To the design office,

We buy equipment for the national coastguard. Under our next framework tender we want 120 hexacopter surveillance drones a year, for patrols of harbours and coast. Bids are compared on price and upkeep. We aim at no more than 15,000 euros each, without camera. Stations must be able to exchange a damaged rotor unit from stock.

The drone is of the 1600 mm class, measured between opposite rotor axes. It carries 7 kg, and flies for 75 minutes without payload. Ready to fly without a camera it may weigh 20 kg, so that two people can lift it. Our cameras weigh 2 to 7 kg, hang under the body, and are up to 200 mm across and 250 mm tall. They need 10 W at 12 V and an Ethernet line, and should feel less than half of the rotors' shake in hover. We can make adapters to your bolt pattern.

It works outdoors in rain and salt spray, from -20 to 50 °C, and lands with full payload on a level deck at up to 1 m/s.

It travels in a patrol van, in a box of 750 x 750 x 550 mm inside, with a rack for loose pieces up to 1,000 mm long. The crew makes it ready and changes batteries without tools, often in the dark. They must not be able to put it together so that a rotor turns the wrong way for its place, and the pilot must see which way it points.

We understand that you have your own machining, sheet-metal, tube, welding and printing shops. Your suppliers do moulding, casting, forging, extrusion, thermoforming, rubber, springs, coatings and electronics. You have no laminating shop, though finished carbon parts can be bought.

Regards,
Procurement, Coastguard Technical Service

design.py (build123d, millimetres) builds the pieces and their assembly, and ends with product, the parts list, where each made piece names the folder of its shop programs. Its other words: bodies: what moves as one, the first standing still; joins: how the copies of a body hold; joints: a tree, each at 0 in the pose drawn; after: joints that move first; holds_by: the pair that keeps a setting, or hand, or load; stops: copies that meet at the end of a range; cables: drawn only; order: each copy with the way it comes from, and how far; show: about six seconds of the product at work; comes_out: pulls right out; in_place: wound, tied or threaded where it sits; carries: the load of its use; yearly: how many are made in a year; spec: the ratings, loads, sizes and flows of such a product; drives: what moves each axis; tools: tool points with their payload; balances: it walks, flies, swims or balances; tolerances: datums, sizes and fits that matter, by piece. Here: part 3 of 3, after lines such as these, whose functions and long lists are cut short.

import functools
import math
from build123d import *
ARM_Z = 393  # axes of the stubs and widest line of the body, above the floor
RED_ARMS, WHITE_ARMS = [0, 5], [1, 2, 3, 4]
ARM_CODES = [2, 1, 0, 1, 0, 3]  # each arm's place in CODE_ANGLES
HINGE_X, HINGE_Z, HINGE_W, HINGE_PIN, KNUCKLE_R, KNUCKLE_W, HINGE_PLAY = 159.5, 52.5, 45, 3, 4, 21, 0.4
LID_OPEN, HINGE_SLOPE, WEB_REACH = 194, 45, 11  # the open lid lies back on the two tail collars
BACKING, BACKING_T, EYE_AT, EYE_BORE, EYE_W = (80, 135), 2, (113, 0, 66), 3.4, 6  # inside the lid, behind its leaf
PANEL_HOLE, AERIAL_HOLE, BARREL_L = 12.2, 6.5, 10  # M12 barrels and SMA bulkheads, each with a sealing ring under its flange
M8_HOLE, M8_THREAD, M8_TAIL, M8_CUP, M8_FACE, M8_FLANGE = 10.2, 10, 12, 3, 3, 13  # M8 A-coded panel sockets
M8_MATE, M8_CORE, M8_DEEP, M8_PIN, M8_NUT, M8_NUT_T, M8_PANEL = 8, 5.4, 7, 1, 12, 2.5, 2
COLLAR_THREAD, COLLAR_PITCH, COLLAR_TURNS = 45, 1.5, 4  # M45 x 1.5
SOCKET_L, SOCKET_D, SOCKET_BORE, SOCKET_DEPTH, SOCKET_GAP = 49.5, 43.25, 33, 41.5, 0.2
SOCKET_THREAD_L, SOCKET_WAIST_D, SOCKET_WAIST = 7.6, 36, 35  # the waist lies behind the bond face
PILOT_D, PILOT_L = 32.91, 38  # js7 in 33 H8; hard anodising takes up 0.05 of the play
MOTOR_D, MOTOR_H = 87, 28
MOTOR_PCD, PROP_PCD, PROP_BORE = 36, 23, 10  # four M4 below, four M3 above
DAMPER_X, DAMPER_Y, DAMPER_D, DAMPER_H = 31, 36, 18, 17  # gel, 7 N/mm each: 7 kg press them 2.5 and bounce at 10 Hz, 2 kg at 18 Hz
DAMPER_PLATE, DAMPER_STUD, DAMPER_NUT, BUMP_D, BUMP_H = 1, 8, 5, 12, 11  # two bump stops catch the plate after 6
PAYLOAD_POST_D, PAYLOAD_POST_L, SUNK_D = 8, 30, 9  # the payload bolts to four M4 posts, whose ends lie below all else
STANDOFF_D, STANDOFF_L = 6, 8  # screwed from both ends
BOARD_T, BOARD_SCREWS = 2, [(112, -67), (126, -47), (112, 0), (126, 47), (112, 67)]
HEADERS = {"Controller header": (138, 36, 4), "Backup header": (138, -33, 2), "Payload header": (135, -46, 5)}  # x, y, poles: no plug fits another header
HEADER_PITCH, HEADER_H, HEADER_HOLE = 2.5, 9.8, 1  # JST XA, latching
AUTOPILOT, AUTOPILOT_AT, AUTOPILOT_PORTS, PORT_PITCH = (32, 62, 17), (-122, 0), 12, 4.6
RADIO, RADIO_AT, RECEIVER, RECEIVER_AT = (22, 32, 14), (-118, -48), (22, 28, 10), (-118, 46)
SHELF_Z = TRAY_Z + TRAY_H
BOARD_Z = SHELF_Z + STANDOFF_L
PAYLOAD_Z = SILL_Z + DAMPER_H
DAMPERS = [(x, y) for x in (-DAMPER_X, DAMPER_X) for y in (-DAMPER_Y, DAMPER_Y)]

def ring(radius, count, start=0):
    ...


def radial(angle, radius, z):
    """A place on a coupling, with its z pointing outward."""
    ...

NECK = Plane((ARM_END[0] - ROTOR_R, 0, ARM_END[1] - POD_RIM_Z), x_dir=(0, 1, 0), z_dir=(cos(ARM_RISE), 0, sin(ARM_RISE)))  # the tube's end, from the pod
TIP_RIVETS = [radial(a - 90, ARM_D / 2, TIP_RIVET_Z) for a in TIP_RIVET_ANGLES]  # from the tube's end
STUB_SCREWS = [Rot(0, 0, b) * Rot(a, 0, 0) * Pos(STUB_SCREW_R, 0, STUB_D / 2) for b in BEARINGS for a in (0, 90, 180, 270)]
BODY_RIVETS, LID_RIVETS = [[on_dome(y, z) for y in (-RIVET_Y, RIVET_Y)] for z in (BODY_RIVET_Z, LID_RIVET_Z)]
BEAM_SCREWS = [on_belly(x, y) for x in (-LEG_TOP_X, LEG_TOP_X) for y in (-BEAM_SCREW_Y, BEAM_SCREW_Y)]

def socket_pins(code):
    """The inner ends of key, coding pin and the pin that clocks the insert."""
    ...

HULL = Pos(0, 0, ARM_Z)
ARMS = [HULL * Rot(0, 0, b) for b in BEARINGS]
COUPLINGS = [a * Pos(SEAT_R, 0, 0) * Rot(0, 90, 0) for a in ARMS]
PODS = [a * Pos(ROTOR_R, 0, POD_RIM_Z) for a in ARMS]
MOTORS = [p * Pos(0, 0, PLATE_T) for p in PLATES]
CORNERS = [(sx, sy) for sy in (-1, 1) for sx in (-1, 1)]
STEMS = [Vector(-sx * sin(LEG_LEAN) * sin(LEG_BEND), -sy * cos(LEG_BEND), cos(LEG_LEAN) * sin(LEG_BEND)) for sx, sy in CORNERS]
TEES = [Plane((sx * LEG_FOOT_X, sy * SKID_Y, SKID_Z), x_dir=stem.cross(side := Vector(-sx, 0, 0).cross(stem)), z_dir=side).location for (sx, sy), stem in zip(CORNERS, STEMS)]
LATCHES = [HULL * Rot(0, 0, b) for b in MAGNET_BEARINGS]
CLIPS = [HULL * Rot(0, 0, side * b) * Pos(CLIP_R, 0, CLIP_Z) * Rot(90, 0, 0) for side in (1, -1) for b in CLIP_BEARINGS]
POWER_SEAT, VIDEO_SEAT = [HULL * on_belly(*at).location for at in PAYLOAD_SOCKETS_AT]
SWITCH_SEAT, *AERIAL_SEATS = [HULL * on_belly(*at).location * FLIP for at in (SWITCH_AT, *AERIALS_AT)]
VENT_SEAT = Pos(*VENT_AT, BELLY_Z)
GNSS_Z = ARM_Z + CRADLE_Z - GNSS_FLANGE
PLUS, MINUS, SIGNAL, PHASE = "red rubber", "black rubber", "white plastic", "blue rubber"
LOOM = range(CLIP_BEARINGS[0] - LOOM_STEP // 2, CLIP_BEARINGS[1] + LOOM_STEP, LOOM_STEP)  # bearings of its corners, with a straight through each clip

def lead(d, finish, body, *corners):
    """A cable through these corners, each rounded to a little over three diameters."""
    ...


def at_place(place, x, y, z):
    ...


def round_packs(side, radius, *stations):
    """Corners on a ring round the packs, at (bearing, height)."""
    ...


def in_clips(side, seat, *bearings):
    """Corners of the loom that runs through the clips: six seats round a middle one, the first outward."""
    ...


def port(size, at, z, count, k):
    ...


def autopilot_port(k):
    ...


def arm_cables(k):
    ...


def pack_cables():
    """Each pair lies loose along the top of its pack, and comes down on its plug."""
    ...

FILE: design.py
def avionics_cables():
    radio = [port(RADIO, RADIO_AT, SHELF_Z, 4, k) for k in range(4)]
    receiver = [port(RECEIVER, RECEIVER_AT, SHELF_Z, 2, k) for k in range(2)]
    cups = -M8_TAIL - M8_CUP

    def from_header(name, side, z, radius, dy=0):
        x, y, poles = HEADERS[name]
        return (x, y + dy, BOARD_Z + BOARD_T + HEADER_H), (x, y + dy, z), *round_packs(side, radius, (38, z + 1))

    def down_to(side, radius, end, x):  # from the last clip, round the corner of the packs
        return *round_packs(side, radius, (132, 414), (150, 412)), (x, end.Y, end.Z + 24), (x, end.Y, end.Z), end

    def from_belly(seat, z, rise):  # straight out of the back of a fitting
        return at_place(seat, 0, 0, z), at_place(seat, 0, 0, z + rise)

    def along_bulkhead(side, radius, z, end, x):
        return *round_packs(side, radius, (116, z), (136, z)), (x + 5, end.Y + side * 24, z), (x, end.Y, end.Z), end

    def across(start, end):
        return start, (-148, start.Y, start.Z), (-148, end.Y, end.Z), end

    satellite = lead(3, MINUS, "lid", (24, 0, GNSS_Z - 2.5), (60, 0, GNSS_Z - 2.5), *[at_place(HULL * Pos(EYE_AT), x, 0, 0) for x in (-17, 9)], (134, 0, 447))
    slack = (137, 0, 434), (137, 0, 388), (158, 0, 388), (158, 0, 412)  # a loop that pays out as the lid opens
    satellite["through"] += lead(3, MINUS, "frame", *slack, *round_packs(1, 163, (16, 415), (34, 415)), *in_clips(1, 1, *LOOM), *down_to(1, 153, autopilot_port(6), -152))["through"]
    switch, tail_aerial = autopilot_port(5), from_belly(AERIAL_SEATS[1], BARREL_L, 11)
    return [
        lead(3, MINUS, "frame", *from_header("Controller header", 1, 402, 165), *in_clips(1, 0, *LOOM), *down_to(1, 158, autopilot_port(7), -152)),
        lead(2.5, PLUS, "frame", *from_header("Backup header", -1, 405, 169), *in_clips(-1, 1, *LOOM), *down_to(-1, 158, autopilot_port(4), -152)),
        lead(2.5, PLUS, "frame", *from_header("Payload header", -1, 400, 165, -1.5 * HEADER_PITCH), *in_clips(-1, 0, *LOOM), *round_packs(-1, 162, (132, 410)), (-143, radio[2].Y - 14, 404), (-143, radio[2].Y, radio[2].Z), radio[2]),
        lead(3, PLUS, "frame", *from_header("Payload header", -1, 403, 159, HEADER_PITCH), *in_clips(-1, 2, *LOOM[:2]), *from_belly(POWER_SEAT, cups, -20)[::-1]),
        lead(3, SIGNAL, "frame", *from_belly(VIDEO_SEAT, cups, -16), *along_bulkhead(-1, 152, 376, radio[0], -144)),
        lead(2, SIGNAL, "frame", *from_belly(SWITCH_SEAT, BARREL_L, 10), (-136, switch.Y, 360), (-159, switch.Y, switch.Z), switch),
        lead(2.8, MINUS, "frame", *from_belly(AERIAL_SEATS[0], BARREL_L, 20), *along_bulkhead(1, 152, 374, receiver[1], -144)),
        lead(2.8, MINUS, "frame", *tail_aerial, *round_packs(-1, 151, (25, 360), (45, 360)), *round_packs(-1, 134, (70, 361), (92, 372)), *along_bulkhead(-1, 156, 372, radio[1], -148)),
        lead(2.5, SIGNAL, "frame", *across(radio[3], autopilot_port(0))),
        lead(2.5, SIGNAL, "frame", *across(receiver[0], autopilot_port(AUTOPILOT_PORTS - 1))),
        satellite]


# ================================================================ product
def copies(name, *numbers):
    return [f"{name}-{n}" for n in numbers]


def share(name, k, each=1):
    """The copies of a piece that belong to arm, leg or side k."""
    return copies(name, *range(k * each + 1, (k + 1) * each + 1))


def coloured(name, k):
    return f"Red {name}-{RED_ARMS.index(k) + 1}" if k in RED_ARMS else f"White {name}-{WHITE_ARMS.index(k) + 1}"


def handed(name, k):
    kind = f"clockwise {name}" if k % 2 else name
    return f"Red {kind}-1" if k in RED_ARMS else f"{kind.capitalize()}-{(k + 1) // 2}"


def propeller(k):
    return f"Propeller {'CW' if k % 2 else 'CCW'}-{k // 2 + 1}"


def stator_parts(k):
    return [*share("Motor base", k), *share("Motor stator", k), *share("Motor winding", k), *share("Motor bearing outer ring", k, 2)]


def rotor_parts(k):
    return [*share("Motor bell", k), *share("Motor yoke", k), *share("Motor shaft", k), *share("Motor magnets", k), *share("Motor bearing inner ring", k, 2)]


def esc_parts(k):
    return [*share("Speed controller heat sink", k), *share("Speed controller board", k), *share("Speed controller capacitor", k, 2)]


def way(place, x=0, y=0, z=1):
    return [round(v, 5) for v in at_place(place, x, y, z) - place.position]


def put(names, source, travel):
    return {"put": [names] if isinstance(names, str) else names, "from": list(source), "travel": travel}


UP, DOWN = (0, 0, 1), (0, 0, -1)


def under_rim(name, places):
    return [{"put": [f"{name}-{n}"], "path": [[0, 0, -3], way(at, -30, 0, 0), [0, 0, 45]]} for n, at in enumerate(places, 1)]


def stub_steps(k):
    out = way(COUPLINGS[k])
    pins = [put(name, way(COUPLINGS[k] * at), 10) for name, at in zip(share("Key pin", k, 3), socket_pins(ARM_CODES[k]))]
    return [{"group": f"socket {k + 1}", "steps": [{"put": [handed("socket", k)]}, *pins, put(share("Socket insert", k), out, 62)]}, put(f"@socket {k + 1}", out, 50), put(share("Collar seal", k), out, 14),
            *[put(name, way(at), 10) for name, at in zip(share("Stub screw, thread lock", k, 4), STUB_SCREWS[4 * k:])]]


def arm_steps(k):
    out, back, along, arm = way(COUPLINGS[k]), way(COUPLINGS[k], z=-1), way(PODS[k] * NECK.location), ARMS[k]
    pod = [{"put": share("Ferrule", k)}, put(coloured("pod", k), along, 45),  # the pod is moulded round it, not pushed on
           put(share("Cable bung", k), way(PODS[k] * NECK.location, z=-1), 45), put(share("Compression limiter", k, 4), DOWN, 42), put(coloured("light", k), DOWN, 10)]
    drive = [{"put": share("Motor plate", k)}, put(stator_parts(k) + rotor_parts(k), UP, 10), put(share("Motor screw, thread lock", k, 4), DOWN, 14),
             put(esc_parts(k), DOWN, 12), put(share("Controller screw, thread lock", k, 4), DOWN, 16), put([*share("Motor plug", k), *share("Controller plug", k)], DOWN, 12)]
    steps = [{"put": [handed("spigot", k)]}, put(share("Spigot seal", k), back, 36), put(share("Plug insert", k), back, 20),
             put(share("Insert screw, thread lock", k), way(COUPLINGS[k] * radial(0, 0, 0)), 8), put(share("Collar", k), out, 50),
             put(coloured("arm tube", k), out, 32), *[put(name, way(arm * Rot(side, 0, 0)), 10) for name, side in zip(share("Arm screw, thread lock", k, 2), (90, -90))],
             put(f"@pod {k + 1}", along, 28), *[put(name, way(PODS[k] * NECK.location * at), 12) for name, at in zip(share("Tip rivet", k, 2), TIP_RIVETS)],
             put(f"@drive {k + 1}", UP, 55), put(share("Pod screw, thread lock", k, 4), DOWN, 45)]
    return [{"group": f"pod {k + 1}", "steps": pod}, {"group": f"drive {k + 1}", "steps": drive}, {"group": f"arm {k + 1}", "steps": steps}, put(f"@arm {k + 1}", out, 55)]


def gear_steps(s):
    feet = (2 * s, 2 * s + 1)
    steps = [{"put": share("Skid", s)}, *[put(share("Tee", k), (CORNERS[k][0], 0, 0), 270) for k in feet], *[put(share("Tee screw, thread lock", k), way(TEES[k]), 8) for k in feet],
             put(share("Red skid sleeve", s), (-1, 0, 0), 230), put(share("Black skid sleeve", s), (1, 0, 0), 230), *[put(share("Leg", k), STEMS[k], 22) for k in feet]]
    return [{"group": f"gear {s + 1}", "steps": steps}, put(f"@gear {s + 1}", (0, CORNERS[feet[0]][1], 0), 45)]


def damper(k):
    return [*share("Damper lower plate", k), *share("Damper rubber", k), *share("Damper upper plate", k)]


def bridge_steps(s):
    stop = [*share("Bump stop plate", s), *share("Bump stop rubber", s)]
    return {"group": f"bridge {s + 1}", "steps": [{"put": share("Leg bridge", s)}, put(stop, UP, 12), put(f"Damper nut, thread lock-{len(DAMPERS) + s + 1}", DOWN, 10)]}


def made(folder, material, finish, **more):
    return {"folder": folder, "material": material, "finish": finish, **more}


def bought(name, material, finish, grams, **more):
    return {"bought": name, "material": material, "finish": finish, "grams": grams, **more}


def screw(name, finish="blackened steel"):  # black-oxidised stainless
    return {"bought": name, "material": "stainless steel 316", "finish": finish}


def thread(male, d, pitch, start, end):
    return {"male": male, "d": d, "pitch": pitch, "from": list(start), "to": list(end)}


def spacer(size, d, pitch, length, grams):
    return bought(f"round threaded spacer M{size} x {length}, {d} across, female at both ends", "aluminium", BLACK, grams, threads=[thread(False, size, pitch, (0, 0, 0), (0, 0, length))])


def m8_socket(name, poles, volts):
    unit, brass = f"circular connector M8 A, {poles} pins, panel, front mount, {volts} V, 3 A", "brass, nickel plated"
    return {
        f"{name} socket shell": bought(unit, brass, "nickel", 5, threads=[
            thread(True, M8_THREAD, 0.75, (0, 0, -M8_TAIL), (0, 0, 0)), thread(False, M8_MATE, 1, (0, 0, M8_FACE - M8_DEEP), (0, 0, M8_FACE))]),
        f"{name} socket insert": bought(unit, "PA66", "black plastic", 0.7),
        f"{name} socket contacts": bought(unit, "brass, gold plated", "gold", 0.15 * poles),
        f"{name} socket nut": bought(unit, brass, "nickel", 1, threads=[thread(False, M8_THREAD, 0.75, (0, 0, -M8_PANEL - M8_NUT_T), (0, 0, -M8_PANEL))])}


ALU, WHITE, RED, BLACK = "aluminium 6061-T6", "#f1f0ea paint", "#d3141c paint", "black anodised"
SHEET_ALLOY, STRONG_ALLOY = "aluminium 5052-H32", "aluminium 7075-T6"
MOTOR = "brushless outrunner motor 8112, 100 KV, 36 slots 42 magnets N42SH, 50.4 V 32 A, 1.8 N m, 80 N thrust"
ESC = "field-oriented speed controller, sensorless, 12S 50.4 V 60 A, potted"
DAMPER = "silicone gel mount 18 x 17, M4 stud and M4 socket, 7 N/mm"
BUMP = "rubber bump stop 12 x 11, M4 stud"
STUD = [thread(True, 4, 0.7, (0, 0, 0), (0, 0, -DAMPER_STUD))]

SOCKET_THREAD = [thread(True, COLLAR_THREAD, COLLAR_PITCH, (0, 0, 0), (0, 0, -SOCKET_THREAD_L))]
BARREL = [thread(True, 12, 1, (0, 0, 0), (0, 0, BARREL_L))]
COLLAR_BACK = 360 * PILOT_L / COLLAR_PITCH
SIX, FOUR, FIVE = range(6), (1, 2, 3, 4), (1, 2, 3, 4, 5)
HOLDERS, LID_MAGNETS = copies("Magnet holder", *FOUR), copies("Lid magnet", *FOUR)

product = {
    "name": "Hexacopter surveillance drone, 1600 mm",
    "yearly": 120,
    "balances": True,
    "pieces": {
        "Lower shell": made("lower_shell", SHEET_ALLOY, WHITE),
        "Upper shell": made("upper_shell", SHEET_ALLOY, WHITE),
        "Hatch ring": made("hatch_ring", SHEET_ALLOY, WHITE),
        "Upper bulkhead": made("upper_bulkhead", SHEET_ALLOY, WHITE),
        "Lower bulkhead": made("lower_bulkhead", SHEET_ALLOY, WHITE),
        "Floor frame": made("floor_frame", ALU, "aluminium"),
        "Harness clip": made("harness_clip", "PA12", "black plastic"),
        "Lid": made("lid", "ASA", "#f1f0ea plastic"),
        "Lid gasket": made("lid_gasket", "foam", "black foam"),  # the softest semi-closed EPDM sponge: 20 N squeeze it by a third
        "Body leaf": made("body_leaf", "PA12", "black plastic"),
        "Lid leaf": made("lid_leaf", "PA12", "black plastic"),
        "Hinge backing": made("hinge_backing", "PA12", "black plastic"),
        "Grip backing": made("grip_backing", "PA12", "#f1f0ea plastic"),
        "Magnet holder": made("magnet_holder", "PA12", "black plastic"),
        "Striker": made("striker", "stainless steel 430", "stainless steel"),
        "Receiver cradle": made("receiver_cradle", "PA12", "black plastic"),
        "Socket": made("socket", ALU, BLACK, threads=SOCKET_THREAD),
        "Clockwise socket": made("clockwise_socket", ALU, BLACK, threads=SOCKET_THREAD),
        "Red socket": made("red_socket", ALU, BLACK, threads=SOCKET_THREAD),
        "Red clockwise socket": made("red_clockwise_socket", ALU, BLACK, threads=SOCKET_THREAD),
        "Spigot": made("spigot", ALU, BLACK),
        "Clockwise spigot": made("clockwise_spigot", ALU, BLACK),
        "Red spigot": made("red_spigot", ALU, BLACK),
        "Red clockwise spigot": made("red_clockwise_spigot", ALU, BLACK),
        "Collar": made("collar", ALU, BLACK, threads=[thread(False, COLLAR_THREAD, COLLAR_PITCH, (0, 0, 0), (0, 0, -COLLAR_TURNS * COLLAR_PITCH))]),
        "Red arm tube": made("arm_tube", ALU, RED),
        "White arm tube": made("arm_tube", ALU, WHITE),
        "Ferrule": made("ferrule", ALU, "aluminium"),
        "Cable bung": made("cable_bung", "rubber EPDM", "black rubber"),
        "Red pod": made("pod", "PA6-GF30", RED),
        "White pod": made("pod", "PA6-GF30", WHITE),
        "Motor plate": made("motor_plate", ALU, BLACK),
        "Clamp plate": made("clamp_plate", ALU, BLACK),
        "Leg bridge": made("leg_bridge", ALU, BLACK),
        "Leg": made("leg", STRONG_ALLOY, BLACK),
        "Tee": made("tee", ALU, "aluminium"),
        "Skid": made("skid", STRONG_ALLOY, BLACK),
        "Red skid sleeve": made("skid_sleeve", "foam", "#cf2a24 foam"),
        "Black skid sleeve": made("skid_sleeve", "foam", "#2a2a2a foam"),
        "Payload plate": made("payload_plate", ALU, BLACK),
        "Battery tray": made("battery_tray", SHEET_ALLOY, BLACK),
        "Battery pad": made("battery_pad", "rubber EPDM", "black rubber"),
        "End pad": made("end_pad", "foam", "grey foam"),
        "Damping pad": made("damping_pad", "foam", "grey foam"),
        "Distribution board": made("distribution_board", "FR4", "green"),
        "Motor base": bought(MOTOR, "aluminium 7075", BLACK, 33, threads=[thread(False, 4, 0.7, (x, y, 0), (x, y, 7.5)) for x, y in ring(MOTOR_PCD / 2, 4, 45)]),
        "Motor stator": bought(MOTOR, "electrical steel", "grey steel", 110),
        "Motor winding": bought(MOTOR, "copper", "copper", 64),
        "Motor bell": bought(MOTOR, "aluminium 7075", BLACK, 37, threads=[thread(False, 3, 0.5, (x, y, MOTOR_H), (x, y, MOTOR_H - 6)) for x, y in ring(PROP_PCD / 2, 4, 45)]),
        "Motor yoke": bought(MOTOR, "mild steel", "black paint", 52),
        "Motor magnets": bought(MOTOR, "neodymium", "nickel", 31),
        "Motor shaft": bought(MOTOR, "stainless steel", "steel", 12),
        "Motor bearing outer ring": bought(MOTOR, "stainless steel", "steel", 4.5),
        "Motor bearing inner ring": bought(MOTOR, "stainless steel", "steel", 2.5),
        "Speed controller heat sink": bought(ESC, "aluminium", "aluminium", 22),
        "Speed controller board": bought(ESC, "FR4", "#1d6b3a plastic", 36),
        "Speed controller capacitor": bought(ESC, "aluminium", "#23346e plastic", 4),
        "Controller plug": bought("keyed plug, 2 x 40 A and 2 signal contacts", "PA6", "black plastic", 3),
        "Motor plug": bought("keyed three-pole motor plug, 35 A", "PA6", "yellow plastic", 2.5),
        "Red light": bought("potted position light 18 x 6, red, 25 to 58 V, 1 W", "ABS", "#d3141c plastic", 2),
        "White light": bought("potted position light 18 x 6, white, 25 to 58 V, 1 W", "ABS", "#f1f0ea plastic", 2),
        "Compression limiter": bought("flanged compression limiter for M3, 4.6 x 4", "stainless steel 304", "steel", 0.4),
        "Propeller CCW": bought("carbon propeller 29 x 9.5 in, anticlockwise", "carbon fibre", "#1e1e1e plastic", 100),
        "Propeller CW": bought("carbon propeller 29 x 9.5 in, clockwise", "carbon fibre", "#1e1e1e plastic", 100),
        "Socket insert": bought("keyed round connector insert, female, 2 x 40 A and 2 signal contacts, floating", "PA6", "black plastic", 12),
        "Plug insert": bought("keyed round connector insert, male, 2 x 40 A and 2 signal contacts", "PA6", "black plastic", 12),
        "Battery pack": bought("semi-solid lithium-ion battery pack 6S 22.2 V 25 Ah with protection board and thermistor", "lithium polymer", "#2f4f7f plastic", 2200),
        "Battery strap": bought("hook-and-loop strap 20 x 700", "webbing", "#e07a1c fabric", 10, flexible=True),
        "Pack socket": bought("XT90 board connector, male, 90 A", "PA6", "yellow plastic", 7),
        "Pack plug": bought("XT90-S anti-spark plug, female, 90 A", "PA6", "yellow plastic", 8),
        "Feeder socket": bought("XT60 board connector, 60 A", "PA6", "yellow plastic", 3.5),
        "Feeder plug": bought("XT60 plug, 60 A", "PA6", "yellow plastic", 3.5),
        **{name: bought(f"JST XA latching header with its plug, {poles} poles, 3 A", "PA6", "white plastic", 0.3 * poles) for name, (x, y, poles) in HEADERS.items()},
        "Flight controller": bought("flight controller 5 V 3 W with two power inputs, gyroscopes, accelerometers, barometer and buzzer", "ABS", "#3a3d42 plastic", 45),
        "Satellite receiver": bought("four-constellation GNSS receiver with patch antenna and compass, 5 V 0.5 W", "ABS", "#3a3d42 plastic", 48),
        "Data radio": bought("telemetry and video link radio, 25 to 58 V, 4 W", "aluminium", "aluminium", 28),
        "Command receiver": bought("2.4 GHz command receiver 5 V 0.5 W", "ABS", "#3a3d42 plastic", 9),
        "Antenna": bought("whip antenna on an SMA bulkhead", "TPE", "black rubber", 9, threads=[thread(True, 6.35, 0.706, (0, 0, 0), (0, 0, BARREL_L))]),
        "Antenna nut": bought("SMA bulkhead nut 1/4-36", "brass", "nickel", 0.4, threads=[thread(False, 6.35, 0.706, (0, 0, 0), (0, 0, 2))]),
        "Pressure vent": bought("pressure vent M12 x 1, open breather with stainless gauze", "PA6", "black plastic", 2, threads=BARREL),
        **m8_socket("Power", 3, 60), **m8_socket("Video", 4, 30),
        "Safety switch": bought("sealed low-profile push button 12 mm, momentary, 5 V", "PA6", "black plastic", 5, threads=BARREL),
        "Panel nut": bought("thin panel nut M12x1, hexagon 14, 2 thick, brass", "brass", "nickel", 1, threads=[thread(False, 12, 1, (0, 0, 0), (0, 0, 2))]),
        "Damper lower plate": bought(DAMPER, "zinc steel", "zinc steel", 2.5, threads=STUD),
        "Damper upper plate": bought(DAMPER, "zinc steel", "zinc steel", 2.5, threads=[thread(False, 4, 0.7, (0, 0, DAMPER_H), (0, 0, DAMPER_H - DAMPER_NUT))]),
        "Damper rubber": bought(DAMPER, "silicone", "grey rubber", 4, flexible=True),
        "Bump stop plate": bought(BUMP, "zinc steel", "zinc steel", 1.6, threads=STUD),
        "Bump stop rubber": bought(BUMP, "rubber CR, 55 shore a", "black rubber", 1.4, flexible=True),
        "Payload post": spacer(4, PAYLOAD_POST_D, 0.7, PAYLOAD_POST_L, 3),
        "Damper nut, thread lock": screw("ISO4032 M4", "steel"),
        "Lid magnet": {"bought": "MAGNET 8x3", "finish": "nickel"},  # each pulls its striker with 7.5 N, so that the tab lifts at 11 to 19 N; north up and down in turn, so that their fields cancel at the compass
        **{name: bought(f"blind rivet {size}", "aluminium", BLACK, 0.4, set=True) for name, size in (  # set wet, and their bores filled with sealant
            *[(f"{name} rivet", "3 x 6, dome, aluminium, grip 1.5 to 3.5") for name in ("Body", "Tip")], ("Lid rivet", "3 x 10, dome, aluminium, grip 5 to 7"))},
        "Spigot seal": {"bought": "ORING 30x1.5", "material": "rubber NBR"},
        "Collar seal": {"bought": "ORING 43x1.5", "material": "rubber EPDM"},
        "Standoff": spacer(3, STANDOFF_D, 0.5, STANDOFF_L, 0.5),
        "Hinge pin": screw("ISO2338 3x45", "steel"),
        "Key pin": screw("ISO2338 4x6", "steel"),
        "Receiver screw": screw("TAPPING 2.9x9.5", "steel"),
        **{f"{name} screw, thread lock": screw(size) for name, size in {
            "Stub": "ISO7380 M3x6", "Arm": "ISO4026 M4x5", "Board": "ISO7380 M3x6", "Pod": "ISO4762 M3x10", "Controller": "ISO4762 M3x12", "Hub": "ISO7380 M3x20",
            "Motor": "ISO4762 M4x10", "Pinch": "ISO4762 M4x14", "Beam": "ISO7380 M4x8", "Tee": "ISO4026 M3x4", "Insert": "ISO4026 M3x4",
            "Shelf": "ISO7380 M3x5", "Post": "ISO10642 M4x12", "Damper": "ISO10642 M4x8"}.items()},
        "Bridge bolt, thread lock": screw("ISO7380 M4x22", "steel"),
    },
    "bodies": {
        "frame": ["Lower shell-1"],
        "lid": ["Lid-1", "Lid leaf-1", "Hinge backing-1", "Grip backing-1", *HOLDERS, *LID_MAGNETS, "Receiver cradle-1", "Satellite receiver-1", *copies("Receiver screw", 1, 2, 3), *copies("Lid rivet", 1, 2)],
        **{f"collar {k + 1}": share("Collar", k) for k in SIX},
        **{f"arm {k + 1}": [handed("spigot", k), *share("Spigot seal", k), *share("Plug insert", k), *share("Insert screw, thread lock", k), coloured("arm tube", k), coloured("pod", k), coloured("light", k), *share("Arm screw, thread lock", k, 2),
                            *share("Ferrule", k), *share("Tip rivet", k, 2), *share("Cable bung", k), *share("Compression limiter", k, 4), *share("Motor plate", k), *stator_parts(k), *esc_parts(k),
                            *share("Controller plug", k), *share("Motor plug", k),
                            *[c for name in ("Pod", "Motor", "Controller") for c in share(f"{name} screw, thread lock", k, 4)]] for k in SIX},
        **{f"rotor {k + 1}": [*rotor_parts(k), propeller(k), *share("Clamp plate", k), *share("Hub screw, thread lock", k, 4)] for k in SIX},
    },
    "joins": [
        ["Hatch ring-1", "Upper shell-1", "weld"], ["Upper shell-1", "Lower shell-1", "weld"],  # TIG, with mandrels in the stubs; the outer seam is dressed flush
        ["Upper bulkhead-1", "Upper shell-1", "weld"], ["Lower bulkhead-1", "Lower shell-1", "weld"],  # stitched from the open side, before the halves meet
        ["Floor frame-1", "Lower shell-1", "glue"],  # the screws and bolts through the belly are set with sealant
        ["Lid gasket-1", "Upper shell-1", "glue"], ["Body leaf-1", "Upper shell-1", "glue"], ["Hinge pin-1", "Body leaf-1", "glue"],
        *[[name, "Lid-1", "glue"] for name in ("Lid leaf-1", "Hinge backing-1", "Grip backing-1", "Receiver cradle-1", *HOLDERS)],
        *[[*pair, "glue"] for pair in zip(LID_MAGNETS, HOLDERS)], *[[f"{name}-{n}", base, "glue"] for name, base in (("Striker", "Hatch ring-1"), ("Harness clip", "Upper bulkhead-1")) for n in FOUR],
        *[join for k in SIX for join in (
            *[[handed("socket", k), name, "glue"] for name in ("Lower shell-1", "Upper shell-1", f"Socket insert-{k + 1}")], *[[name, handed("socket", k), "press"] for name in share("Key pin", k, 3)],
            [coloured("arm tube", k), handed("spigot", k), "glue"], [f"Ferrule-{k + 1}", coloured("arm tube", k), "glue"],
            [coloured("pod", k), f"Ferrule-{k + 1}", "overmould"], [coloured("light", k), coloured("pod", k), "glue"], [f"Cable bung-{k + 1}", f"Ferrule-{k + 1}", "glue"], *[[name, coloured("pod", k), "press"] for name in share("Compression limiter", k, 4)],
            *[[f"{name} plug-{k + 1}", f"Speed controller board-{k + 1}", "press"] for name in ("Controller", "Motor")],
            [f"Feeder socket-{k + 1}", "Distribution board-1", "solder"], [f"Feeder plug-{k + 1}", f"Feeder socket-{k + 1}", "press"])],  # the plugs hold by their sprung contacts
        *[join for n in FOUR for join in (
            [f"Leg-{n}", f"Tee-{n}", "glue"], [f"Leg-{n}", f"Leg bridge-{2 - n % 2}", "clamp"],
            [f"Pack socket-{n}", "Distribution board-1", "solder"], [f"Pack plug-{n}", f"Pack socket-{n}", "press"])],  # the plug holds by its sprung contacts
        *[join for n in (1, 2) for join in (
            [f"Red skid sleeve-{n}", f"Skid-{n}", "press"], [f"Black skid sleeve-{n}", f"Skid-{n}", "press"],  # stretched on by hand
            *[[f"Battery strap-{n}", name, "tie"] for name in ("Battery tray-1", "Battery pack-1", "Battery pack-4")],  # drawn tight and shut by hook and loop
            [f"Battery pad-{n}", "Battery tray-1", "glue"], [f"End pad-{n}", "Battery tray-1", "glue"])],
        *[[f"{name}-1", "Distribution board-1", "solder"] for name in HEADERS],
        *[[name, "Battery tray-1", "glue"] for name in ("Damping pad-1", "Data radio-1", "Command receiver-1")], ["Flight controller-1", "Damping pad-1", "glue"],  # tape that peels off
        *[[f"{name} socket insert-1", f"{name} socket shell-1", "glue"] for name in ("Power", "Video")],  # potted, as sold
    ],
    "joints": [
        {"name": "lid", "type": "hinge", "on": "frame", "moves": "lid", "at": [HINGE_X, 0, ARM_Z + HINGE_Z], "axis": [0, 1, 0], "range": [0, LID_OPEN], "holds_by": "hand"},  # shut, four magnets hold it
        *[joint for k in SIX for joint in (
            {"name": f"arm {k + 1}", "type": "slide", "on": "frame", "moves": f"arm {k + 1}", "at": list(COUPLINGS[k].position), "axis": way(COUPLINGS[k]),
             "range": [0, PILOT_L], "comes_out": True, "after": {f"collar {k + 1}": COLLAR_BACK}, "holds_by": [f"Collar-{k + 1}", handed("spigot", k)]},
            {"name": f"collar {k + 1}", "type": "screw", "on": "frame", "moves": f"collar {k + 1}", "at": list(COUPLINGS[k].position), "axis": way(COUPLINGS[k]),
             "pitch": COLLAR_PITCH, "range": [0, COLLAR_BACK], "comes_out": True},  # it leaves the socket, but stays captive on its arm
            {"name": f"rotor {k + 1}", "type": "hinge", "on": f"arm {k + 1}", "moves": f"rotor {k + 1}", "at": list(MOTORS[k].position), "axis": [0, 0, 1]})],
    ],
    "stops": [{"joint": "lid", "at": LID_OPEN, "between": ["Lid-1", "Collar-3"]}],  # it meets Collar-4 at the same time
    "drives": [{"joint": f"rotor {k + 1}", "by": [f"Motor stator-{k + 1}", f"Motor magnets-{k + 1}"], "rated": 1.8, "peak": 3, "speed": 3500 * 6} for k in SIX],  # loaded hover takes 1.5 N m, full thrust 2.9
    "tools": [{"on": "Payload plate-1", "at": [0, 0, PAYLOAD_Z - PAYLOAD_POST_L], "payload_kg": 7}],
    "carries": [{"on": copies("Payload post", *FOUR), "newtons": 80}],
    # Rails. 44.4 V (50.4 V full): four packs, two in series and two in parallel, by 8 AWG leads and XT90-S plugs to the board, with a 90 A fuse in each string;
    #   36 A in hover, 60 A loaded, 160 A for seconds. Each arm and each converter has a fuse of its own.
    #   5 V A and 5 V B, 1 A each: converters U2 and U3, by the controller header and the backup header, to the two power inputs of the flight controller; either alone carries its 0.8 A.
    #   The flight controller feeds the satellite receiver, the command receiver and the safety switch.
    #   The payload header gives the data radio the packs' voltage through a 0.75 A fuse, and the power socket 12 V, 1 A from U4 and the packs' voltage through a 2 A fuse.
    #   The video socket takes Ethernet to the data radio.
    # Each motor: 40 A fuse and XT60 on the board, 14 AWG pair (32 A peak), coupling inserts, a plug into the 60 A speed controller in the pod, three phase leads on a plug.
    #   Its signal pair comes from a port of the flight controller through the same inserts. No brakes and no encoders: the controller finds the angle from the phases.
    # Each pod's light runs on the packs' voltage from the controller plug, where a 0.5 A fuse guards its thin lead.
    # Sensors: current and voltage by the controller header; satellite receiver and compass by the lead over the hinge; each radio has a coaxial lead to its antenna.
    # Stop: the safety switch in the belly bars all six signals until pressed; the transmitter cuts them in flight; the pack plugs isolate the aircraft.
    "cables": [*pack_cables(), *[cable for k in SIX for cable in arm_cables(k)], *avionics_cables()],
    "order": [
        {"put": ["Upper shell-1"]}, put("Hatch ring-1", DOWN, 50), put("Upper bulkhead-1", DOWN, 35),
        {"group": "belly", "steps": [{"put": ["Lower shell-1"]}, put("Lower bulkhead-1", UP, 35)]}, put("@belly", DOWN, 20),  # then drilled and painted as one, with the bond faces masked
        *[step for k in SIX for step in stub_steps(k)],
        put("Floor frame-1", UP, 110), *[put(f"Beam screw, thread lock-{n}", at.z_dir, 12) for n, at in zip(FOUR, BEAM_SCREWS)],
        *[step for name, nut, at in (("Pressure vent-1", "Panel nut-1", VENT_SEAT), ("Safety switch-1", "Panel nut-2", SWITCH_SEAT), *zip(copies("Antenna", 1, 2), copies("Antenna nut", 1, 2), AERIAL_SEATS))
          for step in (put(name, way(at, z=-1), 15), put(nut, way(at), 110))],
        *[step for name, at in (("Power", POWER_SEAT), ("Video", VIDEO_SEAT))
          for step in (put([f"{name} socket {part}-1" for part in ("shell", "insert", "contacts")], way(at), 18), put(f"{name} socket nut-1", way(at, z=-1), 110))],
        *under_rim("Harness clip", CLIPS),
        bridge_steps(0), bridge_steps(1),
        {"group": "carrier", "steps": [
            {"put": ["Payload plate-1"]}, put(copies("Payload post", *FOUR), DOWN, 10), put(copies("Post screw, thread lock", *FOUR), UP, 15),
            *[put(damper(k), DOWN, 10) for k in range(4)], put(copies("Damper screw, thread lock", *FOUR), UP, 12),
            put("@bridge 1", DOWN, 45), put("@bridge 2", DOWN, 45), put(copies("Damper nut, thread lock", *FOUR), DOWN, 10)]},
        put("@carrier", DOWN, 20),
        {"group": "tray", "steps": [
            {"put": ["Battery tray-1"]}, put(copies("Standoff", *FIVE), UP, 10), put(copies("Shelf screw, thread lock", *FIVE), DOWN, 12),
            put([*copies("Battery pad", 1, 2), *copies("End pad", 1, 2), "Damping pad-1", "Data radio-1", "Command receiver-1"], UP, 25), put("Flight controller-1", UP, 10)]},
        put("@tray", UP, 100),
        put(copies("Bridge bolt, thread lock", *FOUR), UP, 115),
        *gear_steps(0), *gear_steps(1),
        put(copies("Pinch screw, thread lock", *range(1, 9)), DOWN, 18),
        {"group": "board", "steps": [
            {"put": ["Distribution board-1"]}, put([*copies("Pack socket", *FOUR), *copies("Feeder socket", *range(1, 7)), *[f"{name}-1" for name in HEADERS]], UP, 10)]},
        {"put": ["@board"], "path": [[0, 0, 12], [-70, 0, 0], [0, 0, 70]]},
        put(copies("Board screw, thread lock", *FIVE), UP, 70),
        {"put": copies("Feeder plug", *range(1, 7)), "path": [[0, 0, 11], [-10, 0, 0], [0, 0, 50]]},
        *under_rim("Striker", LATCHES),
        *[step for k in SIX for step in arm_steps(k)],
        *[put(f"Battery pack-{n}", UP, 100) for n in (1, 4, 2, 3)],
        {"put": copies("Battery strap", 1, 2), "in_place": "threaded"},
        put(copies("Pack plug", *FOUR), UP, 55),
        put("Lid gasket-1", UP, 20),
        put("Body leaf-1", BODY_RIVETS[0].z_dir + BODY_RIVETS[1].z_dir, 15),
        *[put(f"Body rivet-{n + 1}", at.z_dir, 14) for n, at in enumerate(BODY_RIVETS)],
        {"group": "lid", "steps": [
            {"put": ["Lid-1"]}, put("Hinge backing-1", DOWN, 30), put("Lid leaf-1", LID_RIVETS[0].z_dir + LID_RIVETS[1].z_dir, 15), *[put(f"Lid rivet-{n + 1}", at.z_dir, 14) for n, at in enumerate(LID_RIVETS)],
            put(["Grip backing-1", "Receiver cradle-1", *HOLDERS], DOWN, 55), put(LID_MAGNETS, DOWN, 10), put("Satellite receiver-1", DOWN, 50), put(copies("Receiver screw", 1, 2, 3), DOWN, 40)]},
        put("@lid", UP, 25),
        put("Hinge pin-1", (0, 1, 0), 50),
        put([propeller(k) for k in SIX], UP, 12), put(copies("Clamp plate", *range(1, 7)), UP, 10), put(copies("Hub screw, thread lock", *range(1, 25)), UP, 25),
    ],
    "show": [
        {"move": {"lid": 110}, "seconds": 1}, {"move": {"lid": 0}, "seconds": 1},
        {"move": {f"rotor {k + 1}": (-1) ** k * 360 for k in SIX}, "seconds": 1.3, "steady": True},
        {"move": {f"rotor {k + 1}": (-1) ** k * 2880 for k in SIX}, "seconds": 3, "steady": True},
    ],
    "tolerances": {
        **{name: {"general": "ISO 2768-mK", "datums": [[0, SOCKET_BORE / 2 + 2, 0], [SOCKET_BORE / 2, 0, -10]], "features": [{"at": [SOCKET_BORE / 2, 0, -10], "size": "H8", "ra": 0.8}]}
           for name in ("Socket", "Clockwise socket", "Red socket", "Red clockwise socket")},
        **{name: {"general": "ISO 2768-mK", "datums": [[0, PILOT_D / 2 + 2, 0], [PILOT_D / 2, 0, -2]], "features": [{"at": [PILOT_D / 2, 0, -2], "size": "js7", "ra": 0.8}]}
           for name in ("Spigot", "Clockwise spigot", "Red spigot", "Red clockwise spigot")},
    },
    "spec": {
        "grams": 17000,
        "volts": 44.4, "watts": 1600, "run_hours": 1.25, "use": "outdoor", "celsius": [-20, 50], "rpm": 2400,
        "loads": [{"on": f"Motor plate-{k + 1}", "newtons": 80, "way": [0, 0, 1]} for k in SIX],
    },
}
